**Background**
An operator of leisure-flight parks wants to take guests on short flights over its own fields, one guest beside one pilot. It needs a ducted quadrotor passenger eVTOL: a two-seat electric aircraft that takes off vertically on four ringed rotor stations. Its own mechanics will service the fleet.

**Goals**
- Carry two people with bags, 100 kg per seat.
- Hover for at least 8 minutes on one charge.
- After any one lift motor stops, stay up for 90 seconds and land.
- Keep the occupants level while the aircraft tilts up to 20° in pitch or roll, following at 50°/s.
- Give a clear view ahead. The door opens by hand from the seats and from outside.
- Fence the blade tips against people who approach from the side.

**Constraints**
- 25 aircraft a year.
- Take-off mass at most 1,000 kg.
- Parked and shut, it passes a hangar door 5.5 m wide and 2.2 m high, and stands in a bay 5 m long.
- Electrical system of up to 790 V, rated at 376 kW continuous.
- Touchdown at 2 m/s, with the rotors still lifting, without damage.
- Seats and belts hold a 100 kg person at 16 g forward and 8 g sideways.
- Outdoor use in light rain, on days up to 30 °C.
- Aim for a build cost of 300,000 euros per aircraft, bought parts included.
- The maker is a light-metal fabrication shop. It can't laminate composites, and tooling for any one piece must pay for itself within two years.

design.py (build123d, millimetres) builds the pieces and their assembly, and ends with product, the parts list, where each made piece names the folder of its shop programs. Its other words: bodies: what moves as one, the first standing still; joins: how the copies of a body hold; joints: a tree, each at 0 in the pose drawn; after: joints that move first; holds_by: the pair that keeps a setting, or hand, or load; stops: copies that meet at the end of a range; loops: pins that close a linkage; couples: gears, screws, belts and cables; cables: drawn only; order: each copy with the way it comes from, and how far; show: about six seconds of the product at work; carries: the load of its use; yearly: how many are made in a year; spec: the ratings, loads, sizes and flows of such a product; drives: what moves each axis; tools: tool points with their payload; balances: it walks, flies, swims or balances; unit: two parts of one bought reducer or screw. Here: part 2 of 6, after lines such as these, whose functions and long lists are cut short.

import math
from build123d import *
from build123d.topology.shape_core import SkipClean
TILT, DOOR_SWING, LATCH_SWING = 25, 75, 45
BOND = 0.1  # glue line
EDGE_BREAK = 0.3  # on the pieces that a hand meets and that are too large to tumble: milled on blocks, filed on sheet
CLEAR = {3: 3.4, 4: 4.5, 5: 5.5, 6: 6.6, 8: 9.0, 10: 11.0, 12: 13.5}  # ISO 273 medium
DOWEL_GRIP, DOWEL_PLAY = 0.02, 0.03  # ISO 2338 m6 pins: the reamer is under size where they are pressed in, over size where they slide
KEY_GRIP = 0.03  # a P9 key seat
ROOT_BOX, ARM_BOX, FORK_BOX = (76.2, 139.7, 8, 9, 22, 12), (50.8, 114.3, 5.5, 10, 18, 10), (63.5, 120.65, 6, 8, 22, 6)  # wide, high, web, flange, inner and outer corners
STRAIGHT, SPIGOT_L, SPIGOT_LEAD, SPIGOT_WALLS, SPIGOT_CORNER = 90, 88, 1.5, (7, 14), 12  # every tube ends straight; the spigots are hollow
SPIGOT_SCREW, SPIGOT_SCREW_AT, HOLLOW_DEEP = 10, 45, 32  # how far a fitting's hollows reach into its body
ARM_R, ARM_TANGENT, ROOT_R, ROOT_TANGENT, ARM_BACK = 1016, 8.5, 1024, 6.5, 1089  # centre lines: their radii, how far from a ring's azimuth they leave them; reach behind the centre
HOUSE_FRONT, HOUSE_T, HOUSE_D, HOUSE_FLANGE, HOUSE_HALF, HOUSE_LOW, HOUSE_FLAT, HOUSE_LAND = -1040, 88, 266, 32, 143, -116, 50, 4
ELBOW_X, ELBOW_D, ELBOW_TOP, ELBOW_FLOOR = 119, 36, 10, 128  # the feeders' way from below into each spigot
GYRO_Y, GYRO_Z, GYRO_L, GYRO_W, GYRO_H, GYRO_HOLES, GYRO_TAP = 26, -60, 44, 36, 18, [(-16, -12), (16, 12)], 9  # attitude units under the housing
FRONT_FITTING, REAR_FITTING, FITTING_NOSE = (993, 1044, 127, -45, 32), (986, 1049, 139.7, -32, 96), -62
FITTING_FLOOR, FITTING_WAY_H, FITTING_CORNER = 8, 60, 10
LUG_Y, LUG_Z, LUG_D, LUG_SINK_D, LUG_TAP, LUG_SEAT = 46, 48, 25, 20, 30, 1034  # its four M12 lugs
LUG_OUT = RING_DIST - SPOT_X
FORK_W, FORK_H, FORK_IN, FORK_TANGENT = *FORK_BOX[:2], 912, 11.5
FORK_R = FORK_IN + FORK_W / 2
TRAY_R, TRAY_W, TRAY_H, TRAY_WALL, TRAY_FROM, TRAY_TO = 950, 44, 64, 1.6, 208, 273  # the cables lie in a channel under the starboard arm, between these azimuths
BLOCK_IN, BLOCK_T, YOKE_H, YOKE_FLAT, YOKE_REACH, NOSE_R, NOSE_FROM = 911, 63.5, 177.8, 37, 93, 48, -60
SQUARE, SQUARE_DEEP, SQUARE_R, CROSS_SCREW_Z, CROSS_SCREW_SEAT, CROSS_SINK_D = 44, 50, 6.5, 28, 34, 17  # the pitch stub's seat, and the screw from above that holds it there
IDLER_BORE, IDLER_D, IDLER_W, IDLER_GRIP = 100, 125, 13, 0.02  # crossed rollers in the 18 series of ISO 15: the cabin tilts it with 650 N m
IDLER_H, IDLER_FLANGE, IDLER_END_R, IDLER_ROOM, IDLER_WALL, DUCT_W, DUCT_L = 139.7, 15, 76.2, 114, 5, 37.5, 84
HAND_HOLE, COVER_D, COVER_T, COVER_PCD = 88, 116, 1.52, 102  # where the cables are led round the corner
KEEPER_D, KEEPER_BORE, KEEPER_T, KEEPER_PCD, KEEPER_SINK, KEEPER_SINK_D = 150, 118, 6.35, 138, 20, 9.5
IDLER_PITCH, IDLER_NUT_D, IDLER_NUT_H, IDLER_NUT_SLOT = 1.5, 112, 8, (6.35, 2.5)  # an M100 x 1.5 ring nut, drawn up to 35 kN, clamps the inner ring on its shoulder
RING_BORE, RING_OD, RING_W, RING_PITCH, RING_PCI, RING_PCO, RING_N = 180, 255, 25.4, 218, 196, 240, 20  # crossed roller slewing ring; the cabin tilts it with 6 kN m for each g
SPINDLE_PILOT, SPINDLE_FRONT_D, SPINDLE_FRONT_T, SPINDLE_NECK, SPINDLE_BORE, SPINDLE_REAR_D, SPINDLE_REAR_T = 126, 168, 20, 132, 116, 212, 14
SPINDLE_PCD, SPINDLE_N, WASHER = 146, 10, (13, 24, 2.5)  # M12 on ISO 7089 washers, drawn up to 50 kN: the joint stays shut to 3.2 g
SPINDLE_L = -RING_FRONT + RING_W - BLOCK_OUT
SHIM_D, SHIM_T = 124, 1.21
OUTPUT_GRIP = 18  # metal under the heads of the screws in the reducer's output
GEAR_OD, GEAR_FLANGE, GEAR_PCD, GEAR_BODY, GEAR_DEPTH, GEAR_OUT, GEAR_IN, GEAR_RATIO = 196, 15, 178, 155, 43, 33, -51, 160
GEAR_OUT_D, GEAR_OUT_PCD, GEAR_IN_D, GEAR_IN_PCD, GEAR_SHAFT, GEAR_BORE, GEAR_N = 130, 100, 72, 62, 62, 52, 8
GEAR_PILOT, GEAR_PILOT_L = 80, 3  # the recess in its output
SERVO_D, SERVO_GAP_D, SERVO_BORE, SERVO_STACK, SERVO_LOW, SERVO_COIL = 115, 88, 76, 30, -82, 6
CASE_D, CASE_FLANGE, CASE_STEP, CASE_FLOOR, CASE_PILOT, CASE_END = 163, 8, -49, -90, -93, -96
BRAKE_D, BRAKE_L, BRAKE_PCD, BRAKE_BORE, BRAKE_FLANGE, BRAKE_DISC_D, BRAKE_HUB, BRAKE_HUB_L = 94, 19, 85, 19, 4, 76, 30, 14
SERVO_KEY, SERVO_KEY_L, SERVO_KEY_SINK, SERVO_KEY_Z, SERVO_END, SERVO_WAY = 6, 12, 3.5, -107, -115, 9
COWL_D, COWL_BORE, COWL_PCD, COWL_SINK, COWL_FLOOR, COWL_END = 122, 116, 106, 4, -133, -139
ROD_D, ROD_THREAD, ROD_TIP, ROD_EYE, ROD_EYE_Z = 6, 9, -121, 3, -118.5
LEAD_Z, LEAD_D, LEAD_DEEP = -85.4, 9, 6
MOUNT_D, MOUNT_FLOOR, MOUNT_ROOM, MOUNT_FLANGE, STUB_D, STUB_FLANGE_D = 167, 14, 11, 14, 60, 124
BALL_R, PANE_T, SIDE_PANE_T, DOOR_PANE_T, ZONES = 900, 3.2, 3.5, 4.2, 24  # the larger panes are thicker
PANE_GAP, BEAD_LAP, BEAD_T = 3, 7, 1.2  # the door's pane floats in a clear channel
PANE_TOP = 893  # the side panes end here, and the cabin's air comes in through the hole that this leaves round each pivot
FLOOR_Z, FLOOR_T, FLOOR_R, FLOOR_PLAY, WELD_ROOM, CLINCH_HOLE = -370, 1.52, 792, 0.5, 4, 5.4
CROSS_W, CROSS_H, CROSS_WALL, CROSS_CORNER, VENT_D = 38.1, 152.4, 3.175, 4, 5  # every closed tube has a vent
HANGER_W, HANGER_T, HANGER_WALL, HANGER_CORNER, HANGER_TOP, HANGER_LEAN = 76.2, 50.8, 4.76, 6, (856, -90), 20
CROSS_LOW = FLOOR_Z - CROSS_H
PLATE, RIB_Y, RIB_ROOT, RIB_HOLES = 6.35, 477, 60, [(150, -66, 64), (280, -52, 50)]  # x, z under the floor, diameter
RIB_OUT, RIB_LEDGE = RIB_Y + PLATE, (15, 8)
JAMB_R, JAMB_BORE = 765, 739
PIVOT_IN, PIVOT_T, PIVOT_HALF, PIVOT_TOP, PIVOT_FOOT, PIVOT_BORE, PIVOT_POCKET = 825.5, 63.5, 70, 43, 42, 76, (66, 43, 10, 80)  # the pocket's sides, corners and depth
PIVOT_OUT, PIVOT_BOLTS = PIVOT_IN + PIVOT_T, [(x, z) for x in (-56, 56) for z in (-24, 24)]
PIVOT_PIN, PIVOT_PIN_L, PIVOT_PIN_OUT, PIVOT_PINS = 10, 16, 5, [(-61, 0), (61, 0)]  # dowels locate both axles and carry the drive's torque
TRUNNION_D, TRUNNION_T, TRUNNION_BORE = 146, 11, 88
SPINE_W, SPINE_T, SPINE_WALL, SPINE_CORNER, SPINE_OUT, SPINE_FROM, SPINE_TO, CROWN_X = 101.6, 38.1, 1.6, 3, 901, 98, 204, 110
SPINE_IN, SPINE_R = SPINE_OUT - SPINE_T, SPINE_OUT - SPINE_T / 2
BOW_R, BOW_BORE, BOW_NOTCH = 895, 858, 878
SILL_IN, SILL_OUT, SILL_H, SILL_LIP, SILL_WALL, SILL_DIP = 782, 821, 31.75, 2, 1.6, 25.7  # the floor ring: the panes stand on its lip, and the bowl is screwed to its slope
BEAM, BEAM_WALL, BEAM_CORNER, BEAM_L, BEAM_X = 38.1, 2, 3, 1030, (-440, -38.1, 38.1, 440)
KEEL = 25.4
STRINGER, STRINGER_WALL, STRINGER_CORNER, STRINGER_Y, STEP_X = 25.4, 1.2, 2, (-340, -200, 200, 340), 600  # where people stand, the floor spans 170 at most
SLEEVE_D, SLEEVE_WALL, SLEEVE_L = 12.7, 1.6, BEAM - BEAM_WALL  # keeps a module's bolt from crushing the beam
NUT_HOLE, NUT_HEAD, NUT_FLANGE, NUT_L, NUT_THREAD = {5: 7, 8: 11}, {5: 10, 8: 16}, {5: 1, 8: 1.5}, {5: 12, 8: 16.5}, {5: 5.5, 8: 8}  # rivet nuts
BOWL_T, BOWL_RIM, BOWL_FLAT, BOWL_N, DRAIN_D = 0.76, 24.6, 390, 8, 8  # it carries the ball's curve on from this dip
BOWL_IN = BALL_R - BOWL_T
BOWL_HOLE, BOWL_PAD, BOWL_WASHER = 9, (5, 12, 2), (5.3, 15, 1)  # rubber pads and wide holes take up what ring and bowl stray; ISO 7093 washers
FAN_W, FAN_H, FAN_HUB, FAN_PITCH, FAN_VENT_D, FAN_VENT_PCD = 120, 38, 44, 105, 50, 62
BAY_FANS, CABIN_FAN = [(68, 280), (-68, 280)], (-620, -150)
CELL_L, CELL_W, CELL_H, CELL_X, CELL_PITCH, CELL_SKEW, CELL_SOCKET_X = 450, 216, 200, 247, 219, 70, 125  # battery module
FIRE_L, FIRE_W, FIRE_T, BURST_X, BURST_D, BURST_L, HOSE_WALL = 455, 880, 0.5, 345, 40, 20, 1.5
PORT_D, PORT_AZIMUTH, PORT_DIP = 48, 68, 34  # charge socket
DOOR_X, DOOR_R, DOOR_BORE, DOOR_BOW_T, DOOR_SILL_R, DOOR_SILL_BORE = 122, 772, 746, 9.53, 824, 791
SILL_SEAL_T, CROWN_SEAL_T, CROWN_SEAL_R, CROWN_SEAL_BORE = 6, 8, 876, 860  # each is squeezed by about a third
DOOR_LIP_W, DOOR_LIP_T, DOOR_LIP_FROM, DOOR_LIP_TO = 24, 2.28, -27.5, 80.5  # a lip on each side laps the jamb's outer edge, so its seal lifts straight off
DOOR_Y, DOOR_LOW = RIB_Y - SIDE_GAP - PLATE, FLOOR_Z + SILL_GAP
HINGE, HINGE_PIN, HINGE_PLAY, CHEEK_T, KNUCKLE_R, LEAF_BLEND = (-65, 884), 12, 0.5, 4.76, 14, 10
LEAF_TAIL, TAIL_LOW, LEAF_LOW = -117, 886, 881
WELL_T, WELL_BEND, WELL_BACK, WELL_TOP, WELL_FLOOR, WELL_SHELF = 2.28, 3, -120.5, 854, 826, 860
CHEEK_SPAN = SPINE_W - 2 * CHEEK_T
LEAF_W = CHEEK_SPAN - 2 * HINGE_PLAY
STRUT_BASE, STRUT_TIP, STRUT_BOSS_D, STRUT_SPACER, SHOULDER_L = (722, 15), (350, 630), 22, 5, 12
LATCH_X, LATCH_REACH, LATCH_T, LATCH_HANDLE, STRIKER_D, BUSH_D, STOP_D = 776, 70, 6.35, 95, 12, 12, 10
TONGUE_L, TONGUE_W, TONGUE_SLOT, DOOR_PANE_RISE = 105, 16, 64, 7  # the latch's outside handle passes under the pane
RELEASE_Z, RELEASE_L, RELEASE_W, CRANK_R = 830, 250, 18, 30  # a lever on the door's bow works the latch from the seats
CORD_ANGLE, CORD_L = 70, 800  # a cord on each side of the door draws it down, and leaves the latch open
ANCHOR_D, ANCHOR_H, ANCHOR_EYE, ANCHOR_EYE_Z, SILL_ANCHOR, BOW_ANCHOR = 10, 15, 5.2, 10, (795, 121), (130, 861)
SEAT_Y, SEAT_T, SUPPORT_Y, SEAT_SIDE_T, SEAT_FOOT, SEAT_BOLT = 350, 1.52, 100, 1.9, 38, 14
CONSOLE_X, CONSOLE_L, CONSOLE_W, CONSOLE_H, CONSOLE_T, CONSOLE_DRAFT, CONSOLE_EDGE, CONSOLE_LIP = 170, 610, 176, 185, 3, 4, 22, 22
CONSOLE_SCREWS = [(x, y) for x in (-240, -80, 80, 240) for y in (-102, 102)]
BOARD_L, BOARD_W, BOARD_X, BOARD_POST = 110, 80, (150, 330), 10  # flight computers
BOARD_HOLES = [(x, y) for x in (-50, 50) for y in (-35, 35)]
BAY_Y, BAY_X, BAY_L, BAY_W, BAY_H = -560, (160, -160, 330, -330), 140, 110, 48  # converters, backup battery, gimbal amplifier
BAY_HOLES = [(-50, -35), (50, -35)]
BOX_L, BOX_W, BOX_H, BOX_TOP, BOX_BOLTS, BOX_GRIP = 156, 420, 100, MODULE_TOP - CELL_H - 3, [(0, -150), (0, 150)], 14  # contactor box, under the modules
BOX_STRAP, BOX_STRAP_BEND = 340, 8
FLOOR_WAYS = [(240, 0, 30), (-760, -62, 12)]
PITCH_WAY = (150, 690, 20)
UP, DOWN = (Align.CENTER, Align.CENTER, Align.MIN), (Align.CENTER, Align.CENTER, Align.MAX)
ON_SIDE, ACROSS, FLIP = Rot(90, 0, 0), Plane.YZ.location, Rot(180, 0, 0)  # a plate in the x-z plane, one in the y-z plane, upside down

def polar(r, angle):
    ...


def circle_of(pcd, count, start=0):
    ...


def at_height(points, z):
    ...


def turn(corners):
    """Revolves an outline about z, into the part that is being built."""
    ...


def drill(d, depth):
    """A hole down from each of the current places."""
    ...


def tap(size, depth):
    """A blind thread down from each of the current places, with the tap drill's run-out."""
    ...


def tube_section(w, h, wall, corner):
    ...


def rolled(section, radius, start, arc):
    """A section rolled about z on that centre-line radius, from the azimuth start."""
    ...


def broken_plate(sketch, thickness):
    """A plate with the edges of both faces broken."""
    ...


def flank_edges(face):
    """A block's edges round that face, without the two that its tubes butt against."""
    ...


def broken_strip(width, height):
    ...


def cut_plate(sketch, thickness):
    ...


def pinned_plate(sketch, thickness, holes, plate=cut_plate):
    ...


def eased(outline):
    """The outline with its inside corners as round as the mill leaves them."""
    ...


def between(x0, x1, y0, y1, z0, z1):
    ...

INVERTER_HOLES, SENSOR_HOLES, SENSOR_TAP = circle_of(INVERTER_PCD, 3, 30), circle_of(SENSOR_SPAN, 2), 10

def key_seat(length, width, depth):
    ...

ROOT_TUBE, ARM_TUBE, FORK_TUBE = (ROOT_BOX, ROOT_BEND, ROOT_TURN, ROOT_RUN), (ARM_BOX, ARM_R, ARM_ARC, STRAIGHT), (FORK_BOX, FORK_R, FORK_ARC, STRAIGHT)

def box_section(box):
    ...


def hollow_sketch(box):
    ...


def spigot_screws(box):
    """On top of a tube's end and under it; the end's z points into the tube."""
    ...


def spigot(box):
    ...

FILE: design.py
def take_tube(place, box, deeper=0):
    """Cuts the block that is being built off at a tube's end, and puts the hollow spigot for that tube there."""
    add(place * between(-box[1], box[1], -box[1], box[1], 0, box[1]), mode=Mode.SUBTRACT)
    add(place * spigot(box))
    extrude(place * Pos(0, 0, -deeper) * hollow_sketch(box), SPIGOT_L + deeper, mode=Mode.SUBTRACT)


def tube_ends(radius, arc, run):
    return [Rot(-90, 0, 0), Pos(-radius, STRAIGHT) * Rot(0, 0, arc) * Pos(radius, run) * ON_SIDE]


def tube_screws(box, *line):
    return [end * screw for end in tube_ends(*line) for screw in spigot_screws(box)]


def bent_tube(box, radius, arc, run):
    """It starts along +y and bends to the left; port and starboard are alike, one turned over."""
    section = box_section(box)
    with BuildPart() as tube:
        for end, length in zip(tube_ends(radius, arc, run), (STRAIGHT, run)):
            extrude(end * section, length)
        add(Pos(-radius, STRAIGHT) * rolled(section, radius, 0, arc))
        with Locations(*tube_screws(box, radius, arc, run)):
            CounterSinkHole(CLEAR[SPIGOT_SCREW] / 2, 1.12 * SPIGOT_SCREW, 2 * box[3], 90)
    return tube.part


def make_arm_root():
    return bent_tube(*ROOT_TUBE)


def make_side_arm():
    return bent_tube(*ARM_TUBE)


# A fitting's x runs from the ball's centre to its ring, and +y is its aft end; to starboard it lies upside down.
FITTING_LUGS = [(y, z) for y in (-LUG_Y, LUG_Y) for z in (-LUG_Z, LUG_Z)]
ARM_ENDS = [Rot(0, 0, side * ARM_TANGENT) * Pos(ARM_R, -side * STRAIGHT, 0) * Rot(-90 * side, 0, 0) for side in (1, -1)]
ROOT_END = Rot(0, 0, ROOT_TANGENT) * Pos(ROOT_R, 0, 0) * Rot(-90, 0, 0)
FRONT_TUBES, REAR_TUBES = [(ARM_ENDS[0], ARM_BOX)], [(ROOT_END, ROOT_BOX), (ARM_ENDS[1], ARM_BOX)]


def fitting_way(first, last):
    with BuildSketch() as way:
        with Locations(((first + last) / 2, 0)):
            RectangleRounded(last - first, FITTING_WAY_H, FITTING_CORNER)
    return way.sketch


def ring_fitting(sizes, tubes, nose):
    """The lugs stand on its solid top and bottom, which turn the ring's moment into the spigots."""
    inner, outer, high, *way = sizes
    with BuildPart() as fitting:
        add(between(inner, outer, nose, way[1] + STRAIGHT, -high / 2, high / 2))
        for end, box in tubes:
            take_tube(end, box, HOLLOW_DEEP)
        extrude(Plane.YZ.offset(inner + FITTING_FLOOR) * fitting_way(*way), outer - inner - FITTING_FLOOR, mode=Mode.SUBTRACT)
        with Locations(Plane.YZ.offset(LUG_OUT)):
            with Locations(*FITTING_LUGS):
                Cylinder(LUG_D / 2 - 0.1, LUG_OUT - outer, align=DOWN)
                drill(CLEAR[12], LUG_OUT - LUG_SEAT)
        with Locations(Plane.YZ.offset(LUG_SEAT)):
            with Locations(*FITTING_LUGS):
                drill(LUG_SINK_D, LUG_SEAT - inner)
    return fitting.part


def make_front_ring_fitting():
    return ring_fitting(FRONT_FITTING, FRONT_TUBES, FITTING_NOSE)


def make_rear_ring_fitting():
    return ring_fitting(REAR_FITTING, REAR_TUBES, -STRAIGHT)


HOUSE_SEAT, HOUSE_SEAT_D, HOUSE_RELIEF, HOUSE_RELIEF_D, HOUSE_TAP = 6, RING_OD + 0.15, 2, RING_PITCH + 4, 16
HOUSE_WEB = HOUSE_SEAT + GEAR_OUT - GEAR_FLANGE  # from the front to the reducer's flange
RING_OUTER_HOLES, RING_INNER_HOLES, GEAR_HOLES = circle_of(RING_PCO, RING_N, 9), circle_of(RING_PCI, RING_N, 9), circle_of(GEAR_PCD, GEAR_N, 22.5)
OUTPUT_HOLES, SPINDLE_HOLES = circle_of(GEAR_OUT_PCD, GEAR_N), circle_of(SPINDLE_PCD, SPINDLE_N)
ELBOW_Z = -ARM_BACK - HOUSE_FRONT  # the arms' middle
HOUSE_ENDS = [Pos(side * HOUSE_HALF, 0, ELBOW_Z) * Rot(0, side * 90, 0) for side in (1, -1)]
ELBOWS = [Pos(side * ELBOW_X, HOUSE_LOW, ELBOW_Z) * ON_SIDE for side in (1, -1)]
GYRO_PLACES = [Plane((x, HOUSE_LOW, GYRO_Z), (0, 0, 1), (0, -1, 0)).location for x in (GYRO_Y, -GYRO_Y)]


def octagon(half, side, flat, top):
    """Its upright sides lie at x = half and reach to y = side; its top reaches to x = flat."""
    quarter = [(half, side), (flat, top)]
    upper = quarter + [(-x, y) for x, y in reversed(quarter)]
    with BuildSketch() as outline:
        Polygon(*upper, *[(-x, -y) for x, y in upper], align=None)
    return outline.sketch


def house_sketch():
    with BuildSketch() as outline:
        add(octagon(HOUSE_HALF - HOUSE_LAND, ROOT_BOX[1] / 2, HOUSE_FLAT, -HOUSE_LOW))
        Rectangle(2 * HOUSE_HALF, ROOT_BOX[1])
    return eased(outline.sketch)


def flange_sketch():
    with BuildSketch() as outline:
        add(house_sketch())
        Circle(HOUSE_D / 2)
    return eased(outline.sketch)


def make_roll_housing():
    """z = 0 is its front face."""
    with BuildPart() as housing:
        extrude(house_sketch(), -HOUSE_T)
        extrude(flange_sketch(), HOUSE_FLANGE, dir=(0, 0, -1))
        faces = housing.faces().filter_by(Axis.Z).sort_by(Axis.Z)
        chamfer(flank_edges(faces[0]) + flank_edges(faces[-1]), EDGE_BREAK)
        for end in HOUSE_ENDS:
            take_tube(end, ROOT_BOX, HOUSE_HALF - ELBOW_FLOOR)
        drill(HOUSE_SEAT_D, HOUSE_SEAT)
        drill(HOUSE_RELIEF_D, HOUSE_SEAT + HOUSE_RELIEF)
        drill(GEAR_BODY + 0.05, HOUSE_T)
        with Locations((0, 0, -HOUSE_WEB)):
            drill(GEAR_OD + 2, HOUSE_T)
        with Locations(*at_height(RING_OUTER_HOLES, -HOUSE_SEAT)):
            tap(8, HOUSE_TAP + 2)
        with Locations(*GEAR_HOLES):
            drill(8, HOUSE_WEB)
        with Locations(*ELBOWS):
            drill(ELBOW_D, ELBOW_TOP - HOUSE_LOW)
        with Locations(*GYRO_PLACES):
            with Locations(*GYRO_HOLES):
                tap(4, GYRO_TAP)
    return housing.part


# ================================================================ fork: a block's z = 0 is its face toward the ball
def make_fork_arm():
    return bent_tube(*FORK_TUBE)


def tray_section():
    with BuildSketch() as section:
        Rectangle(TRAY_W, TRAY_H, align=(Align.CENTER, Align.MAX))
        Rectangle(TRAY_W - 2 * TRAY_WALL, TRAY_H - TRAY_WALL, align=(Align.CENTER, Align.MAX), mode=Mode.SUBTRACT)
    return section.sketch


def make_cable_channel():
    """Its edges bear on the arm's underside; it comes off with its straps, and the cables lie open."""
    return rolled(tray_section(), TRAY_R, TRAY_FROM, TRAY_TO - TRAY_FROM)


YOKE_SINK, YOKE_SINK_D, PILOT_L, YOKE_BORE = 15, 25, 6, 110
BLOCK_ENDS = [Pos(0, 0, BLOCK_IN) * Rot(0, -side * FORK_TANGENT, 0) * Pos(-side * STRAIGHT, 0, -FORK_R) * Rot(0, side * 90, 0) for side in (1, -1)]
BLOCK_REACH = YOKE_REACH + BLOCK_T / 4  # past the tubes' slanting ends


def block_sketch(sides):
    """What lies under the tubes' ends, on those sides."""
    with BuildSketch() as bar:
        with Locations(*[(side * BLOCK_REACH / 2, 0) for side in sides]):
            Rectangle(BLOCK_REACH, FORK_H)
    return bar.sketch


def yoke_sketch():
    return eased(octagon(YOKE_REACH, FORK_H / 2, YOKE_FLAT, YOKE_H / 2) + block_sketch((1, -1)))


def make_fork_yoke():
    with BuildPart() as yoke:
        extrude(yoke_sketch(), BLOCK_T, dir=(0, 0, -1))
        chamfer(flank_edges(yoke.faces().sort_by(Axis.Z)[0]), EDGE_BREAK)
        for end in BLOCK_ENDS:
            take_tube(end, FORK_BOX)
        drill(YOKE_BORE, BLOCK_T)
        with Locations(Pos(0, 0, -BLOCK_T) * FLIP):
            drill(SPINDLE_PILOT, PILOT_L + 1)
        with Locations(*SPINDLE_HOLES):
            drill(YOKE_SINK_D, YOKE_SINK)
            drill(CLEAR[12], BLOCK_T)
    return yoke.part


NOSE_ANGLE = math.degrees(math.atan2(FORK_H / 2, NOSE_FROM) - math.acos(NOSE_R / math.hypot(NOSE_FROM, FORK_H / 2)))  # where its flanks meet the round
CROSS_SCREW = Pos(0, CROSS_SCREW_SEAT, -CROSS_SCREW_Z) * Rot(-90, 0, 0)


def nose_sketch():
    upper = [polar(NOSE_R, NOSE_ANGLE), (NOSE_FROM, FORK_H / 2), (-BLOCK_REACH, FORK_H / 2)]
    with BuildSketch() as nose:
        Circle(NOSE_R)
        Polygon(*upper, *[(x, -y) for x, y in reversed(upper)], align=None)
    return nose.sketch


def make_drive_fork_end():
    with BuildPart() as end:
        extrude(nose_sketch(), BLOCK_T, dir=(0, 0, -1))
        take_tube(BLOCK_ENDS[1], FORK_BOX, HOLLOW_DEEP)
        with BuildSketch():
            RectangleRounded(SQUARE + 0.05, SQUARE + 0.05, SQUARE_R)
        extrude(amount=-SQUARE_DEEP, mode=Mode.SUBTRACT)
        with Locations(CROSS_SCREW):
            drill(CLEAR[10], CROSS_SCREW_SEAT)
            Cylinder(CROSS_SINK_D / 2, FORK_H, align=UP, mode=Mode.SUBTRACT)
    return end.part


DUCT_Z, DUCT_Y, DUCT_R = IDLER_WALL + DUCT_W / 2 - BLOCK_T, 30, 8
KEEPER_HOLES, COVER_HOLES = [hole for k, hole in enumerate(circle_of(KEEPER_PCD, 8, 90)) if k % 4], circle_of(COVER_PCD, 3, -90)  # none on top or in the duct


def idler_sketch(high):
    with BuildSketch() as outline:
        Circle(IDLER_END_R)
        Rectangle(2 * IDLER_END_R + 1, high, mode=Mode.INTERSECT)
        add(block_sketch((-1,)))
    return eased(outline.sketch)


def make_idler_fork_end():
    """+y is its underside, where the cables leave."""
    with BuildPart() as end:
        extrude(idler_sketch(FORK_H), BLOCK_T, dir=(0, 0, -1))
        extrude(idler_sketch(IDLER_H), IDLER_FLANGE, dir=(0, 0, -1))
        take_tube(BLOCK_ENDS[1], FORK_BOX)
        drill(IDLER_D - 2 * IDLER_GRIP, IDLER_W)
        drill(IDLER_ROOM, BLOCK_T - IDLER_WALL)
        drill(HAND_HOLE, BLOCK_T)
        with BuildSketch(Plane.XZ.offset(-DUCT_Y)):
            with Locations((0, DUCT_Z)):
                RectangleRounded(DUCT_L, DUCT_W, DUCT_R)
        extrude(amount=-FORK_H, mode=Mode.SUBTRACT)
        with Locations(Pos(0, 0, -BLOCK_T) * FLIP):
            with Locations(*[(x, -y) for x, y in KEEPER_HOLES]):
                drill(KEEPER_SINK_D, KEEPER_SINK)
                drill(CLEAR[5], BLOCK_T)
            with Locations(*[(x, -y) for x, y in COVER_HOLES]):
                drill(5, IDLER_WALL)
    return end.part


def cover_sketch():
    with BuildSketch() as cover:
        Circle(COVER_D / 2)
        with Locations(*COVER_HOLES):
            Circle(CLEAR[5] / 2, mode=Mode.SUBTRACT)
    return cover.sketch


def make_idler_cover():
    return cut_plate(cover_sketch(), COVER_T)


def keeper_sketch():
    with BuildSketch() as ring:
        Circle(KEEPER_D / 2)
        Rectangle(KEEPER_D + 1, IDLER_H, mode=Mode.INTERSECT)
        Circle(KEEPER_BORE / 2, mode=Mode.SUBTRACT)
    return ring.sketch


def make_bearing_keeper():
    """Clamps the idler bearing's outer ring on its shoulder."""
    return pinned_plate(keeper_sketch(), KEEPER_T, [(x, y, 5) for x, y in KEEPER_HOLES])


# The spindle's z = 0 lies on the reducer's output, +z toward the fork.
SPINDLE_NECK_Z, PILOT_Z = (RING_W + SPINDLE_REAR_T, SPINDLE_L - SPINDLE_FRONT_T), RING_W - PILOT_L
SPINDLE = [(0, SHIM_T), (SPINDLE_NECK / 2, SHIM_T, 1), (SPINDLE_NECK / 2, PILOT_Z), (RING_BORE / 2 - 0.02, PILOT_Z, 1), (RING_BORE / 2 - 0.02, RING_W), (SPINDLE_REAR_D / 2, RING_W, 0.5),
           (SPINDLE_REAR_D / 2, SPINDLE_NECK_Z[0], 1), (SPINDLE_FRONT_D / 2, SPINDLE_NECK_Z[0]), (SPINDLE_FRONT_D / 2, SPINDLE_L, 1), (SPINDLE_PILOT / 2 - 0.06, SPINDLE_L),
           (SPINDLE_PILOT / 2 - 0.06, SPINDLE_L + PILOT_L, 1), (SPINDLE_BORE / 2, SPINDLE_L + PILOT_L, 1), (SPINDLE_BORE / 2, OUTPUT_GRIP), (0, OUTPUT_GRIP)]
NECK_R, ROD_TAP = 3, 12


def make_roll_spindle():
    with BuildPart() as spindle:
        turn(SPINDLE)
        with BuildSketch(Plane.XZ) as neck:
            with Locations((SPINDLE_NECK / 2, SPINDLE_NECK_Z[0])):
                Rectangle(SPINDLE_REAR_D, SPINDLE_NECK_Z[1] - SPINDLE_NECK_Z[0], align=Align.MIN)
            fillet(neck.vertices().group_by(Axis.X)[0], NECK_R)
        revolve(axis=Axis.Z, mode=Mode.SUBTRACT)
        with Locations(*at_height(OUTPUT_HOLES, OUTPUT_GRIP)):
            drill(CLEAR[8], OUTPUT_GRIP)
        with Locations(*at_height(SPINDLE_HOLES, SPINDLE_L)):
            drill(12, SPINDLE_FRONT_T + NECK_R)
        with Locations(*at_height(RING_INNER_HOLES, SPINDLE_NECK_Z[0])):
            drill(CLEAR[8], SPINDLE_REAR_T)
        with Locations((0, 0, OUTPUT_GRIP)):
            drill(ROD_D, OUTPUT_GRIP)
    return spindle.part


def shim_sketch():
    with BuildSketch() as shim:
        Circle(SHIM_D / 2)
        Circle(CLEAR[ROD_D] / 2, mode=Mode.SUBTRACT)
        with Locations(*OUTPUT_HOLES):
            Circle(CLEAR[8] / 2, mode=Mode.SUBTRACT)
    return shim.sketch


def make_spindle_shim():
    """Lapped to the gap that is measured between spindle and reducer, so that their two bearings don't strain against each other."""
    return cut_plate(shim_sketch(), SHIM_T)


# The stub's z = 0 lies on the reducer's output; its square end sits in the fork.
PITCH_OUTPUT = PIVOT_IN - MOUNT_FLOOR - MOUNT_ROOM - OUTPUT_GRIP
STUB_SHOULDER, STUB_L, STUB_CORNERS, STUB_TAP = BLOCK_IN - PITCH_OUTPUT - 1, BLOCK_IN - PITCH_OUTPUT + SQUARE_DEEP, 54, 20
STUB = [(0, 0), (GEAR_SHAFT / 2 + 2, 0), (GEAR_SHAFT / 2 + 2, -GEAR_PILOT_L), (GEAR_PILOT / 2 - 0.02, -GEAR_PILOT_L, 0.5), (GEAR_PILOT / 2 - 0.02, 0), (STUB_FLANGE_D / 2, 0, 0.5), (STUB_FLANGE_D / 2, OUTPUT_GRIP, 1),
        (STUB_D / 2 + 3, OUTPUT_GRIP), (STUB_D / 2, OUTPUT_GRIP + 3), (STUB_D / 2, STUB_SHOULDER), (STUB_CORNERS / 2, STUB_SHOULDER), (STUB_CORNERS / 2, STUB_L, 1), (0, STUB_L)]
STUB_SCREW = Pos(0, SQUARE / 2, STUB_L - SQUARE_DEEP + CROSS_SCREW_Z) * Rot(-90, 0, 0)


def make_pitch_stub():
    with BuildPart() as stub:
        turn(STUB)
        with BuildSketch(Plane.XY.offset(STUB_SHOULDER)):
            Circle(STUB_D)
            Rectangle(SQUARE, SQUARE, mode=Mode.SUBTRACT)
        extrude(amount=STUB_L, mode=Mode.SUBTRACT)
        with Locations(STUB_SCREW):
            tap(10, STUB_TAP)
        with Locations(FLIP):
            tap(ROD_D, ROD_TAP)
        with Locations(*at_height(OUTPUT_HOLES, OUTPUT_GRIP)):
            drill(CLEAR[8], OUTPUT_GRIP)
    return stub.part


TRUNNION_SHOULDER, TRUNNION_R = BLOCK_IN - PIVOT_OUT, (IDLER_BORE + IDLER_GRIP) / 2
IDLER_NUT_Z = TRUNNION_SHOULDER + IDLER_W
TRUNNION_L, TRUNNION_RELIEF = IDLER_NUT_Z + IDLER_NUT_H, (IDLER_NUT_Z - 1, IDLER_NUT_Z + 1.5, IDLER_BORE - 2.3)  # from, to, diameter: the thread's run-out
TRUNNION = [(TRUNNION_BORE / 2, 0, 1), (TRUNNION_D / 2, 0, 1), (TRUNNION_D / 2, TRUNNION_T, 1), (IDLER_BORE / 2 + 3, TRUNNION_T), (IDLER_BORE / 2 + 3, TRUNNION_SHOULDER), (TRUNNION_R, TRUNNION_SHOULDER),
            (TRUNNION_R, TRUNNION_RELIEF[0]), (IDLER_BORE / 2, TRUNNION_RELIEF[1]), (IDLER_BORE / 2, TRUNNION_L, 0.8), (TRUNNION_BORE / 2, TRUNNION_L, 2)]


def make_idler_trunnion():
    with BuildPart() as trunnion:
        turn(TRUNNION)
        with BuildSketch(Plane.XY.offset(TRUNNION_RELIEF[0])):
            Circle(IDLER_BORE)
            Circle(TRUNNION_RELIEF[2] / 2, mode=Mode.SUBTRACT)
        extrude(amount=TRUNNION_RELIEF[1] - TRUNNION_RELIEF[0], mode=Mode.SUBTRACT)
        for d, holes in ((10, PIVOT_BOLTS), (PIVOT_PIN - DOWEL_GRIP, PIVOT_PINS)):
            with Locations(*at_height(holes, TRUNNION_T)):
                drill(d, TRUNNION_T)
    return trunnion.part


IDLER_NUT = [(IDLER_BORE / 2, 0), (IDLER_NUT_D / 2, 0, 0.5), (IDLER_NUT_D / 2, IDLER_NUT_H, 0.5), (IDLER_BORE / 2, IDLER_NUT_H)]
IDLER_NUT_SLOTS = 4


def make_idler_nut():
    """A face spanner takes it by its slots."""
    with BuildPart() as nut:
        turn(IDLER_NUT)
        with Locations((0, 0, IDLER_NUT_H)):
            with PolarLocations(IDLER_BORE / 2, IDLER_NUT_SLOTS):
                Box(IDLER_NUT_D - IDLER_BORE + 2, *IDLER_NUT_SLOT, align=DOWN, mode=Mode.SUBTRACT)
    return nut.part


# ================================================================ gimbal drive, the same on both axes
MOUNT_TOP = GEAR_OUT + OUTPUT_GRIP + MOUNT_ROOM + MOUNT_FLOOR
MOUNT = [(GEAR_BODY / 2 + 0.025, GEAR_FLANGE, 1), (GEAR_OD / 2, GEAR_FLANGE, 0.5), (GEAR_OD / 2, GEAR_FLANGE + MOUNT_FLANGE, 1), (MOUNT_D / 2, GEAR_FLANGE + MOUNT_FLANGE), (MOUNT_D / 2, MOUNT_TOP, 3),
         (PIVOT_BORE / 2, MOUNT_TOP), (PIVOT_BORE / 2, MOUNT_TOP - MOUNT_FLOOR), (GEAR_BODY / 2 + 0.025, MOUNT_TOP - MOUNT_FLOOR)]


def make_pitch_mount():
    with BuildPart() as mount:
        turn(MOUNT)
        with Locations(*at_height(GEAR_HOLES, GEAR_FLANGE + MOUNT_FLANGE)):
            drill(8, MOUNT_FLANGE)
        for d, holes in ((10, PIVOT_BOLTS), (PIVOT_PIN - DOWEL_GRIP, PIVOT_PINS)):
            with Locations(*at_height(holes, MOUNT_TOP)):
                drill(d, MOUNT_FLOOR)
    return mount.part


CASE = [(BRAKE_BORE / 2 + 3, CASE_END), (COWL_BORE / 2 - 0.05, CASE_END, 0.5), (COWL_BORE / 2 - 0.05, CASE_PILOT), (COWL_D / 2, CASE_PILOT, 0.5), (COWL_D / 2, CASE_STEP), (CASE_D / 2, CASE_STEP, 3),
        (CASE_D / 2, -CASE_FLANGE), (GEAR_OD / 2, -CASE_FLANGE, 1), (GEAR_OD / 2, 0, 0.5), (GEAR_BODY / 2 + 0.025, 0, 1), (GEAR_BODY / 2 + 0.025, -GEAR_DEPTH - 1),
        (SERVO_D / 2 + 0.03, -GEAR_DEPTH - 1, 0.8), (SERVO_D / 2 + 0.03, SERVO_LOW), (SERVO_D / 2 - 2, SERVO_LOW), (SERVO_D / 2 - 2, CASE_FLOOR), (BRAKE_BORE / 2 + 3, CASE_FLOOR)]
BRAKE_HOLES, COWL_HOLES, LEAD_HOLE = circle_of(BRAKE_PCD, 3, 30), circle_of(COWL_PCD, 3, 90), Pos(0, -COWL_D / 2, LEAD_Z) * ON_SIDE


def make_drive_case():
    with BuildPart() as case:
        turn(CASE)
        with Locations(*GEAR_HOLES):
            drill(CLEAR[8], CASE_FLANGE)
        with Locations(*at_height(BRAKE_HOLES + COWL_HOLES, CASE_FLOOR)):
            drill(4, CASE_FLOOR - CASE_END)
        with Locations(LEAD_HOLE):
            drill(LEAD_D, LEAD_DEEP)
    return case.part


DRUM_LOW, DRUM_LIP, INPUT_GRIP, INPUT_HOLES = SERVO_LOW - 2, SERVO_LOW + SERVO_STACK + 2, 10, circle_of(GEAR_IN_PCD, 6)
DRUM_ROOM, DRUM_HUB = 71, 28
DRUM = [(SERVO_WAY / 2, SERVO_END), (BRAKE_BORE / 2 - 0.01, SERVO_END, 1), (BRAKE_BORE / 2 - 0.01, DRUM_LOW), (SERVO_BORE / 2 - 0.02, DRUM_LOW, 0.8), (SERVO_BORE / 2 - 0.02, DRUM_LIP), (SERVO_BORE / 2 + 3, DRUM_LIP),
        (SERVO_BORE / 2 + 3, GEAR_IN + 4, 0.5), (GEAR_IN_D / 2 + 0.015, GEAR_IN + 4, 0.5), (GEAR_IN_D / 2 + 0.015, GEAR_IN), (SERVO_WAY / 2, GEAR_IN)]


def make_drive_shaft():
    with BuildPart() as shaft:
        turn(DRUM)
        with BuildSketch(Plane.XY.offset(DRUM_LOW)):
            Circle(DRUM_ROOM / 2)
            Circle(DRUM_HUB / 2, mode=Mode.SUBTRACT)
        extrude(amount=GEAR_IN - INPUT_GRIP - DRUM_LOW, mode=Mode.SUBTRACT)
        with Locations(*at_height(INPUT_HOLES, GEAR_IN)):
            drill(CLEAR[4], INPUT_GRIP)
        add(Pos(BRAKE_BORE / 2 - SERVO_KEY_SINK, 0, SERVO_KEY_Z) * ACROSS * key_seat(SERVO_KEY_L - KEY_GRIP, SERVO_KEY - KEY_GRIP, SERVO_KEY), mode=Mode.SUBTRACT)
    return shaft.part


COWL = [(0, COWL_END), (COWL_D / 2, COWL_END, 2), (COWL_D / 2, CASE_PILOT, 0.5), (COWL_BORE / 2, CASE_PILOT, 0.5), (COWL_BORE / 2, COWL_FLOOR), (0, COWL_FLOOR)]
COWL_WAY, COWL_ENTRY, COWL_HOLE, COWL_WALL = (0, -38), COWL_FLOOR + 7, 9, (COWL_D - COWL_BORE) / 2
COWL_SIDE = Pos(0, -COWL_D / 2, COWL_ENTRY) * ON_SIDE


def make_brake_cowl():
    with BuildPart() as cowl:
        turn(COWL)
        with Locations(*[Pos(x, y, COWL_END) * FLIP for x, y in COWL_HOLES]):
            CounterBoreHole(CLEAR[4] / 2, 4, COWL_SINK, COWL_FLOOR - COWL_END)
        with Locations(*at_height(SENSOR_HOLES, COWL_FLOOR)):
            drill(3, COWL_FLOOR - COWL_END)
        with Locations((*COWL_WAY, COWL_FLOOR)):
            drill(6, COWL_FLOOR - COWL_END)
        with Locations(COWL_SIDE):
            drill(COWL_HOLE, 2 * COWL_WALL)
    return cowl.part


ROD_BODY, ROD_NECK, ROD_RELIEF = 7.938, 4.6, 2
ROD_EYE_AT = Pos(ROD_BODY / 2, 0, ROD_EYE_Z) * ACROSS
ROD = [(0, ROD_TIP), (ROD_BODY / 2, ROD_TIP), (ROD_BODY / 2, GEAR_OUT), (ROD_NECK / 2, GEAR_OUT), (ROD_NECK / 2, GEAR_OUT + ROD_RELIEF), (ROD_D / 2, GEAR_OUT + ROD_RELIEF),
       (ROD_D / 2, GEAR_OUT + ROD_THREAD, 0.6), (0, GEAR_OUT + ROD_THREAD)]


def make_encoder_rod():
    """Carries the output's angle back through the hollow shafts to the encoder; a pin in its eye tightens it."""
    with BuildPart() as rod:
        turn(ROD)
        with Locations(ROD_EYE_AT):
            drill(ROD_EYE, ROD_BODY)
    return rod.part


# ================================================================ cabin frame
def lug(eye, reach):
    """A round-ended tab from that radius in to the eye of a gas strut."""
    with BuildSketch() as tab:
        tip = Vector(*eye)
        SlotCenterPoint((tip + tip.normalized() * reach) / 2, tip, 32)
    return tab.sketch

def jamb_sketch():
    with BuildSketch() as jamb:
        Circle(JAMB_R)
        Circle(JAMB_BORE, mode=Mode.SUBTRACT)
        with Locations((CROWN_X, FLOOR_Z)):
            Rectangle(2 * BALL_R, 2 * BALL_R, align=Align.MIN, mode=Mode.INTERSECT)
        add(lug(STRUT_BASE, JAMB_R - 18))
    return jamb.sketch


def make_door_jamb():
    return cut_plate(jamb_sketch(), PLATE)


def rib_sketch():
    """y = 0 is its top; the floor ring lies on a ledge at its tip."""
    root, tip = CROSS_W / 2, math.sqrt(SILL_IN**2 - RIB_OUT**2) - BOND
    with BuildSketch() as rib:
        Polygon((root, 0), (root, -CROSS_H), (RIB_ROOT, -CROSS_H), (tip + RIB_LEDGE[0], -SILL_H - RIB_LEDGE[1]), (tip + RIB_LEDGE[0], -SILL_H), (tip, -SILL_H), (tip, 0), align=None)
        with Locations(*[(x, 0) for x in BEAM_X[2:]]):
            Rectangle(BEAM + 0.4, BEAM, align=(Align.CENTER, Align.MAX), mode=Mode.SUBTRACT)
        for x, z, d in RIB_HOLES:
            with Locations((x, z)):
                Circle(d / 2, mode=Mode.SUBTRACT)
    return rib.sketch


def make_floor_rib():
    return cut_plate(rib_sketch(), PLATE)


def hanger_y(z, off=0):
    """Where the port hanger's middle is at that height, or a line that lies off outside it."""
    return HANGER_TOP[0] + (z - HANGER_TOP[1]) * math.tan(math.radians(HANGER_LEAN)) + off / math.cos(math.radians(HANGER_LEAN))


HANGER_L = (HANGER_TOP[1] - CROSS_LOW) / math.cos(math.radians(HANGER_LEAN))
CROSS_VENT = Pos(0, 0, -CROSS_H) * FLIP


def make_hanger():
    """Its top is at the origin; both ends are cut level, and the lower one stays open for the cables."""
    with BuildPart() as hanger:
        extrude(Rot(-HANGER_LEAN, 0, 0) * Pos(0, 0, HANGER_T) * tube_section(HANGER_W, HANGER_T, HANGER_WALL, HANGER_CORNER), -HANGER_L - 2 * HANGER_T)
        Box(BALL_R, BALL_R, HANGER_TOP[1] - CROSS_LOW, align=DOWN, mode=Mode.INTERSECT)
    return hanger.part


def make_cross_beam():
    """z = 0 is its top; its ends lie on the hangers."""
    ends = [(hanger_y(z, -HANGER_T / 2), z - FLOOR_Z) for z in (CROSS_LOW, FLOOR_Z)]
    with BuildPart() as beam:
        extrude(Pos(0, 0, -CROSS_H / 2) * ON_SIDE * tube_section(CROSS_W, CROSS_H, CROSS_WALL, CROSS_CORNER), BALL_R, both=True)
        with BuildSketch(Plane.YZ):
            Polygon(*ends, *[(-y, z) for y, z in reversed(ends)], align=None)
        extrude(amount=CROSS_W, both=True, mode=Mode.INTERSECT)
        with Locations(CROSS_VENT):
            drill(VENT_D, 2 * CROSS_WALL)
    return beam.part


BOX_STRAP_LINE = [(BOX_STRAP / 2, CROSS_LOW - BOX_TOP), (BOX_STRAP / 2, 0), (-BOX_STRAP / 2, 0), (-BOX_STRAP / 2, CROSS_LOW - BOX_TOP)]
BOX_STRAP_HOLES = [(y, x) for x, y in BOX_BOLTS]


def make_box_strap():
    with BuildPart() as strap:
        add(folded(BOX_STRAP_LINE, PLATE, BOX_STRAP_BEND, CROSS_W))
        with Locations(*at_height(BOX_STRAP_HOLES, PLATE)):
            drill(6, PLATE)
    return strap.part


PIVOT_UNDER = Pos(0, HANGER_TOP[1], PIVOT_IN - HANGER_TOP[0]) * ON_SIDE


def pivot_sketch():
    side = [(PIVOT_FOOT, HANGER_TOP[1]), (PIVOT_HALF, -PIVOT_TOP), (PIVOT_HALF, PIVOT_TOP)]
    with BuildSketch() as outline:
        Polygon(*side, *[(-x, y) for x, y in reversed(side)], align=None)
        fillet(outline.vertices().group_by(Axis.Y)[-1], PIVOT_TOP / 4)
    return outline.sketch


def pivot_pocket():
    with BuildSketch() as pocket:
        RectangleRounded(*PIVOT_POCKET[:3])
    return pocket.sketch


def make_pivot_block():
    """It is finished before it is welded on; a bar through both blocks' bores holds them in line in the jig."""
    with BuildPart() as block:
        extrude(pivot_sketch(), PIVOT_T, dir=(0, 0, -1))
        drill(PIVOT_BORE, PIVOT_T)
        extrude(PIVOT_UNDER * pivot_pocket(), -PIVOT_POCKET[3], mode=Mode.SUBTRACT)
        with Locations(*PIVOT_BOLTS):
            drill(CLEAR[10], PIVOT_T)
        with Locations(*PIVOT_PINS):
            drill(PIVOT_PIN + DOWEL_PLAY, PIVOT_T)
    return block.part


def pivot_cover_sketch():
    with BuildSketch() as cover:
        RectangleRounded(2 * PIVOT_HALF, 2 * PIVOT_TOP, PIVOT_TOP / 4)
        with Locations(*PIVOT_BOLTS):
            Circle(CLEAR[10] / 2, mode=Mode.SUBTRACT)
    return cover.sketch


def make_pivot_cover():
    """Shuts the cables off from the starboard seat."""
    return cut_plate(pivot_cover_sketch(), COVER_T)


def spine_section():
    return tube_section(SPINE_T, SPINE_W, SPINE_WALL, SPINE_CORNER)


SPINE_DRAIN = Rot(0, 0, SPINE_TO - 0.6) * Pos(SPINE_OUT, 0, 0) * ACROSS  # the hinge's well drains down the spine


def make_spine():
    with BuildPart() as spine:
        add(rolled(spine_section(), SPINE_R, SPINE_FROM, SPINE_TO - SPINE_FROM))
        with Locations(SPINE_DRAIN):
            drill(VENT_D, 2 * SPINE_WALL)
    return spine.part


SPINE_HEEL, SPINE_TOE = polar(SPINE_IN, SPINE_TO), polar(SPINE_OUT, SPINE_TO)


def spine_foot_sketch():
    with BuildSketch() as wedge:
        Polygon((SPINE_TOE[0], FLOOR_Z), (SPINE_HEEL[0], FLOOR_Z), SPINE_HEEL, SPINE_TOE, align=None)
    return wedge.sketch


def make_spine_foot():
    return cut_plate(spine_foot_sketch(), SPINE_W)


def bow_sketch(half, outer=BOW_R, inner=BOW_BORE):
    """An arch across the crown."""
    with BuildSketch() as bow:
        Circle(outer)
        Circle(inner, mode=Mode.SUBTRACT)
        Rectangle(2 * half, 2 * BALL_R, align=(Align.CENTER, Align.MIN), mode=Mode.INTERSECT)
    return bow.sketch


def crown_bow_sketch():
    with BuildSketch() as bow:
        add(bow_sketch(RIB_Y))
        with Locations((0, BOW_NOTCH)):
            RectangleRounded(CHEEK_SPAN, BALL_R, 2, align=(Align.CENTER, Align.MIN), mode=Mode.SUBTRACT)
    return bow.sketch


def make_crown_bow():
    return broken_plate(crown_bow_sketch(), PLATE)


def on_ball(azimuth, dip, radius=BALL_R):
    return Rot(0, 0, azimuth) * Rot(0, dip, 0) * Pos(radius, 0, 0) * ACROSS


SILL_SLOPE = BOWL_IN - BOWL_PAD[2] - NUT_FLANGE[5]  # from the ball's centre
BOWL_SCREWS = [on_ball(360 * (k + 0.5) / BOWL_N, SILL_DIP, SILL_SLOPE) for k in range(BOWL_N)]


def sill_section():
    """x is the radius, and y = 0 its top."""
    cos, sin = polar(1, SILL_DIP)
    with BuildSketch() as section:
        Polygon((SILL_IN, 0), (SILL_IN, -SILL_H), *[((SILL_SLOPE + (FLOOR_Z + y) * sin) / cos, y) for y in (-SILL_H, 0)], align=None)
        with BuildSketch(mode=Mode.SUBTRACT) as hollow:
            offset(section.sketch, -SILL_WALL)
            fillet(hollow.vertices(), SILL_WALL)
        with Locations((SILL_OUT, 0)):
            Rectangle(3 * SILL_LIP + 0.5, SILL_LIP, align=Align.MAX)
    return section.sketch


def make_floor_ring():
    with BuildPart() as ring:
        add(Pos(0, 0, FLOOR_Z) * rolled(sill_section(), 0, 180, 360))
        with Locations(*BOWL_SCREWS):
            drill(NUT_HOLE[5], 3 * SILL_WALL)
    return ring.part


CELL_PLACES = [(side, CELL_PITCH * (k - 1.5)) for side in (1, -1) for k in range(4)]
CELL_BOLTS = [(side * x, y + skew) for side, y in CELL_PLACES for x in BEAM_X[2:] for skew in (-CELL_SKEW, CELL_SKEW)]
SEAT_FEET = [side * (SEAT_Y + way * (SUPPORT_Y + SEAT_BOLT)) for side in (1, -1) for way in (1, -1)]
SEAT_BOLTS = [(x, y) for y in SEAT_FEET for x in BEAM_X[::2]]


def beam_holes(x):
    """Along the beam at x: the bolts that pass through, and the rivet nuts in its top."""
    return [y for at, y in CELL_BOLTS if at == x], [y for at, y in SEAT_BOLTS if at == x]


def beam(x):
    through, nuts = beam_holes(x)
    with BuildPart() as part:
        extrude(Pos(0, 0, -BEAM / 2) * ON_SIDE * tube_section(BEAM, BEAM, BEAM_WALL, BEAM_CORNER), BEAM_L / 2, both=True)
        for holes, d, depth in ((through, CLEAR[8], BEAM), (through, SLEEVE_D + 0.3, BEAM / 2), (nuts, NUT_HOLE[8], BEAM / 2)):
            if holes:
                with Locations(*[(0, y) for y in holes]):
                    drill(d, depth)
    return part.part


def make_beam_sleeve():
    with BuildPart() as sleeve:
        Cylinder(SLEEVE_D / 2, SLEEVE_L, align=DOWN)
        drill(SLEEVE_D - 2 * SLEEVE_WALL, SLEEVE_L)
    return sleeve.part


def make_seat_beam():
    return beam(BEAM_X[0])


def make_floor_beam():
    return beam(BEAM_X[1])


KEEL_FROM, KEEL_TO, STRIKER_X = BEAM_X[3] + BEAM / 2, SILL_IN - 0.2, LATCH_X - LATCH_REACH


def make_keel_bar():
    """The striker's thread is marked off from the hung door's latch."""
    with BuildPart() as bar:
        add(between(KEEL_FROM, KEEL_TO, -KEEL / 2, KEEL / 2, -KEEL, 0))
        with Locations((STRIKER_X, 0)):
            drill(10, KEEL)
    return bar.part


STRINGER_L = BEAM_X[3] - BEAM_X[2] - BEAM
STEP_L = RIB_Y - KEEL / 2


def stringer_section():
    return tube_section(STRINGER, STRINGER, STRINGER_WALL, STRINGER_CORNER)


def make_floor_stringer():
    with BuildPart() as bar:
        extrude(Plane.YZ * stringer_section(), STRINGER_L)
    return bar.part


def make_step_bar():
    """From the keel to a rib, under the doorway."""
    with BuildPart() as bar:
        extrude(Plane.YZ * stringer_section(), STEP_L)
    return bar.part


FAN_SCREWS, FAN_VENTS = [(side * FAN_PITCH / 2, side * FAN_PITCH / 2) for side in (1, -1)], circle_of(FAN_VENT_PCD, 3, 90)


def fan_holes(at):
    """x, y and diameter of the grille and the screws' holes of a fan."""
    return [(at[0] + x, at[1] + y, d) for d, holes in ((FAN_VENT_D, FAN_VENTS), (CLEAR[4], FAN_SCREWS)) for x, y in holes]


CONSOLE_HOLES = [(CONSOLE_X + x, y) for x, y in CONSOLE_SCREWS]
BOARD_POSTS = [(at + x, y) for at in BOARD_X for x, y in BOARD_HOLES]
BAY_SCREWS = [(x + dx, BAY_Y + dy) for x in BAY_X for dx, dy in BAY_HOLES]


def floor_sketch(side):
    """The front or the rear half; they meet on the cross beam."""
    holes = [(*p, CLEAR[8]) for p in CELL_BOLTS] + [(*p, NUT_HEAD[8] + 1) for p in SEAT_BOLTS] + [(*p, CLINCH_HOLE) for p in CONSOLE_HOLES] + [(*p, 4.2) for p in BOARD_POSTS]
    holes += [(*p, CLEAR[5]) for p in BAY_SCREWS] + [*FLOOR_WAYS, PITCH_WAY, (STRIKER_X, 0, 10.2), *[(x, 2 * CABIN_FAN[1] - y, d) for x, y, d in fan_holes(CABIN_FAN)]]
    with BuildSketch() as floor:
        Circle(FLOOR_R)
        with Locations((side * (FLOOR_R + FLOOR_PLAY), 0)):
            Rectangle(2 * FLOOR_R, 3 * FLOOR_R, mode=Mode.INTERSECT)
        with Locations((0, BALL_R), (0, -BALL_R)):
            Rectangle(HANGER_W + 2 * WELD_ROOM, 2 * (BALL_R - hanger_y(FLOOR_Z, -HANGER_T / 2) + WELD_ROOM), mode=Mode.SUBTRACT)
        with Locations((SPINE_HEEL[0] + WELD_ROOM, 0)):
            Rectangle(BALL_R, SPINE_W + 2 * WELD_ROOM, align=(Align.MAX, Align.CENTER), mode=Mode.SUBTRACT)
        for x, y, d in holes:
            if side * x > 0:
                with Locations((x, y)):
                    Circle(d / 2, mode=Mode.SUBTRACT)
    return floor.sketch


def make_front_floor():
    return cut_plate(floor_sketch(1), FLOOR_T)


def make_rear_floor():
    return cut_plate(floor_sketch(-1), FLOOR_T)


# ================================================================ glazing and bowl
def meridian(radius, plane, start=-90, end=90, zones=ZONES):
    """An arc in zones, so that a large doubly curved face is a row of narrow ones."""
    return [Edge.make_circle(radius, plane, start + (end - start) * k / zones, start + (end - start) * (k + 1) / zones) for k in range(zones)]


POLES = Plane((0, 0, 0), (0, 0, -1), (1, 0, 0))  # the panes' poles lie on y


def ball(outer, inner, plane, box):
    """What lies in the box of a hollow ball, or of a full one if inner is 0."""
    rim = meridian(outer, plane) + (meridian(inner, plane) if inner else [])
    rim += [Edge.make_line(plane.y_dir * s * outer, plane.y_dir * s * inner) for s in (1, -1)] if inner else [Edge.make_line(plane.y_dir * outer, plane.y_dir * -outer)]
    with SkipClean(), BuildPart() as part:
        revolve(Face(Wire(rim)), Axis((0, 0, 0), plane.y_dir), clean=False)
        add(between(*box), mode=Mode.INTERSECT, clean=False)
    return part.part


FAR = BALL_R + 50
PANES = {  # thickness, box
    "side": (SIDE_PANE_T, (-FAR, FAR, RIB_OUT, PANE_TOP, FLOOR_Z, FAR)),
    "port rear": (PANE_T, (-FAR, CROWN_X, SPINE_W / 2, RIB_OUT - BOND, FLOOR_Z, FAR)),
    "starboard rear": (PANE_T, (-FAR, CROWN_X, BOND - RIB_OUT, -SPINE_W / 2, FLOOR_Z, FAR)),
    "door": (DOOR_PANE_T, (DOOR_X + DOOR_BOW_T, FAR, -DOOR_Y, DOOR_Y, DOOR_LOW + PLATE, FAR)),
}


def inset(box, margin, rise=0):
    return [limit + margin * (-1) ** k + rise * (k == 4) for k, limit in enumerate(box)]


def pane_box(name):
    return inset(PANES[name][1], PANE_GAP, DOOR_PANE_RISE) if name == "door" else inset(PANES[name][1], BOND / 2)


def pane(name):
    return ball(BALL_R, BALL_R - PANES[name][0], POLES, pane_box(name))


def make_side_pane():
    return pane("side")


def make_port_rear_pane():
    return pane("port rear")


def make_starboard_rear_pane():
    return pane("starboard rear")


def make_door_pane():
    return pane("door")


def make_door_bead():
    """A soft channel that laps both faces of the pane's edge; its back is bonded on the door's frame."""
    thick, box = PANES["door"]
    band, glass = ball(BALL_R + BEAD_T, BALL_R - thick - BEAD_T, POLES, inset(box, BOND)), pane("door")
    with SkipClean(), BuildPart() as bead:
        add(band, clean=False)
        add(between(*inset(box, PANE_GAP + BEAD_LAP, DOOR_PANE_RISE)), mode=Mode.SUBTRACT, clean=False)
        add(glass, mode=Mode.SUBTRACT, clean=False)
        add(between(LATCH_X, FAR, -TONGUE_SLOT / 2, TONGUE_SLOT / 2, FLOOR_Z, DOOR_LOW + PLATE + LATCH_T + 1), mode=Mode.SUBTRACT, clean=False)
    return bead.part


def under_floor(x, y):
    """The place on the bowl's outside where a plumb line from that point leaves it."""
    if math.hypot(x, y) < BOWL_FLAT:
        return Pos(x, y, BOWL_FLOOR - BOWL_T) * FLIP
    return on_ball(math.degrees(math.atan2(y, x)), math.degrees(math.acos(math.hypot(x, y) / BALL_R)))


BOWL_HEEL, BOWL_ZONES = math.degrees(math.asin(BOWL_FLAT / BOWL_IN)), 6
BOWL_FLOOR, BURST_PORTS = -math.sqrt(BOWL_IN**2 - BOWL_FLAT**2), [(side * BURST_X, y) for side, y in CELL_PLACES]
PORT_PLACE = on_ball(PORT_AZIMUTH, PORT_DIP)
BOWL_HOLES = [(screw * Pos(0, 0, BALL_R - SILL_SLOPE), BOWL_HOLE) for screw in BOWL_SCREWS] + [(PORT_PLACE, PORT_D + 1)] + [(under_floor(*port), BURST_D - 4) for port in BURST_PORTS]
BOWL_HOLES += [(under_floor(CABIN_FAN[0] + x, CABIN_FAN[1] + y), FAN_VENT_D) for x, y in FAN_VENTS]
BOWL_HOLES += [(under_floor(x, y), d) for x, y, d in [hole for at in BAY_FANS for hole in fan_holes(at)]]


def make_bowl():
    heels = [(BOWL_IN, BOWL_HEEL), (BALL_R, math.degrees(math.acos((BOWL_T - BOWL_FLOOR) / BALL_R)))]
    sides = [meridian(radius, Plane.XZ, heel - 90, -BOWL_RIM - math.degrees(short / radius), BOWL_ZONES) for (radius, heel), short in zip(heels, (0, EDGE_BREAK))]
    (inner, top), (outer, edge) = [(side[0] @ 0, side[-1] @ 1) for side in sides]
    flat = Wire.make_polygon([inner, (DRAIN_D / 2, 0, inner.Z), (DRAIN_D / 2, 0, outer.Z), outer], close=False)  # with a drain
    rim = Wire.make_polygon([top, top * (BALL_R - EDGE_BREAK) / BOWL_IN, edge], close=False)
    with SkipClean(), BuildPart() as bowl:
        revolve(Face(Wire([*sides[0], *sides[1], *rim.edges(), *flat.edges()])), Axis.Z, clean=False)
        add([place * Pos(0, 0, -3) * Solid.make_cylinder(d / 2, 6) for place, d in BOWL_HOLES], mode=Mode.SUBTRACT, clean=False)
    return bowl.part


# ================================================================ door
def cheek_sketch():
    back, low = WELL_BACK - WELL_T, WELL_FLOOR - WELL_T
    with BuildSketch() as cheek:
        Polygon(polar(FAR, SPINE_FROM), polar(SPINE_IN, SPINE_FROM), (back, WELL_TOP - 1), (back, low), (HINGE[0], low), (CROWN_X, BOW_BORE - 3), (CROWN_X, FAR), align=None)
        Circle(SPINE_OUT, mode=Mode.INTERSECT)
    return cheek.sketch


def make_hinge_cheek():
    return pinned_plate(cheek_sketch(), CHEEK_T, [(*HINGE, HINGE_PIN)])


def under_open_tail(z):
    """The point at that height on the underside of the leaf's tail, with the door open."""
    cos, sin = polar(1, DOOR_SWING)
    return HINGE[0] + ((z - HINGE[1]) * cos - TAIL_LOW + HINGE[1]) / sin, z


WELL_LINE = [(WELL_BACK, WELL_TOP), (WELL_BACK, WELL_FLOOR), under_open_tail(WELL_FLOOR), under_open_tail(WELL_SHELF), (CROWN_X, WELL_SHELF)]


def make_hinge_well():
    """The leaf's tail lands on its slanting wall when the door is fully open; half a degree of spring later the gas springs top out and take the load off it."""
    return folded(WELL_LINE, WELL_T, WELL_BEND, CHEEK_SPAN)


def leaf_sketch():
    with BuildSketch() as leaf:
        Polygon((LEAF_TAIL, TAIL_LOW), (HINGE[0], TAIL_LOW), (HINGE[0], LEAF_LOW), (DOOR_X, LEAF_LOW), (DOOR_X, FAR), (LEAF_TAIL, FAR), align=None)
        Circle(SPINE_OUT, mode=Mode.INTERSECT)
        with Locations(HINGE):
            Circle(KNUCKLE_R)
        fillet([v for v in leaf.vertices() if abs(math.dist((v.X, v.Y), HINGE) - KNUCKLE_R) < 0.01 and min(abs(v.Y - z) for z in (TAIL_LOW, LEAF_LOW)) < 0.01], LEAF_BLEND)
    return leaf.sketch


def make_hinge_leaf():
    return pinned_plate(leaf_sketch(), LEAF_W, [(*HINGE, HINGE_PIN)])


PIN_GRIP, PIN_HEAD, CLIP_T, CLIP_SLOT, CLIP_GROOVE = SPINE_W + 0.2, 16, 1, 1.1, 11.5  # DIN 471 12 x 1
PIN = [(0, -PIN_GRIP - 4), (HINGE_PIN / 2 - 0.025, -PIN_GRIP - 4, 0.8), (HINGE_PIN / 2 - 0.025, 0), (PIN_HEAD / 2, 0), (PIN_HEAD / 2, 4, 1), (0, 4)]


def make_hinge_pin():
    with BuildPart() as pin:
        turn(PIN)
        with BuildSketch(Plane.XY.offset(-PIN_GRIP)):
            Circle(HINGE_PIN)
            Circle(CLIP_GROOVE / 2, mode=Mode.SUBTRACT)
        extrude(amount=-CLIP_SLOT, mode=Mode.SUBTRACT)
    return pin.part


CORD_EYE, CORD_HOLE = polar(DOOR_BORE + 10, CORD_ANGLE), 6


def door_side_sketch():
    with BuildSketch() as side:
        Circle(DOOR_R)
        Circle(DOOR_BORE, mode=Mode.SUBTRACT)
        with Locations((DOOR_X, DOOR_LOW)):
            Rectangle(2 * BALL_R, 2 * BALL_R, align=Align.MIN, mode=Mode.INTERSECT)
        add(lug(STRUT_TIP, DOOR_R - 20))
        with Locations(CORD_EYE):
            Circle(CORD_HOLE / 2, mode=Mode.SUBTRACT)
    return side.sketch


def make_door_side():
    return pinned_plate(door_side_sketch(), PLATE, [(*STRUT_TIP, 6)])


def make_door_lip():
    return rolled(Pos(0, DOOR_LIP_W / 2) * broken_strip(DOOR_LIP_T, DOOR_LIP_W), DOOR_R + DOOR_LIP_T / 2, DOOR_LIP_FROM, DOOR_LIP_TO - DOOR_LIP_FROM)


def door_bow_sketch():
    with BuildSketch() as bow:
        add(bow_sketch(DOOR_Y, BOW_R - 2))
        SlotCenterPoint((0, (RELEASE_Z + BOW_BORE) / 2), (0, RELEASE_Z), 28)
    return bow.sketch


def make_door_bow():
    return pinned_plate(door_bow_sketch(), DOOR_BOW_T, [(0, RELEASE_Z, 6), (*BOW_ANCHOR, 6)], broken_plate)


def crown_seal_sketch():
    return bow_sketch(DOOR_Y, CROWN_SEAL_R, CROWN_SEAL_BORE)


def make_crown_seal():
    return cut_plate(crown_seal_sketch(), CROWN_SEAL_T)
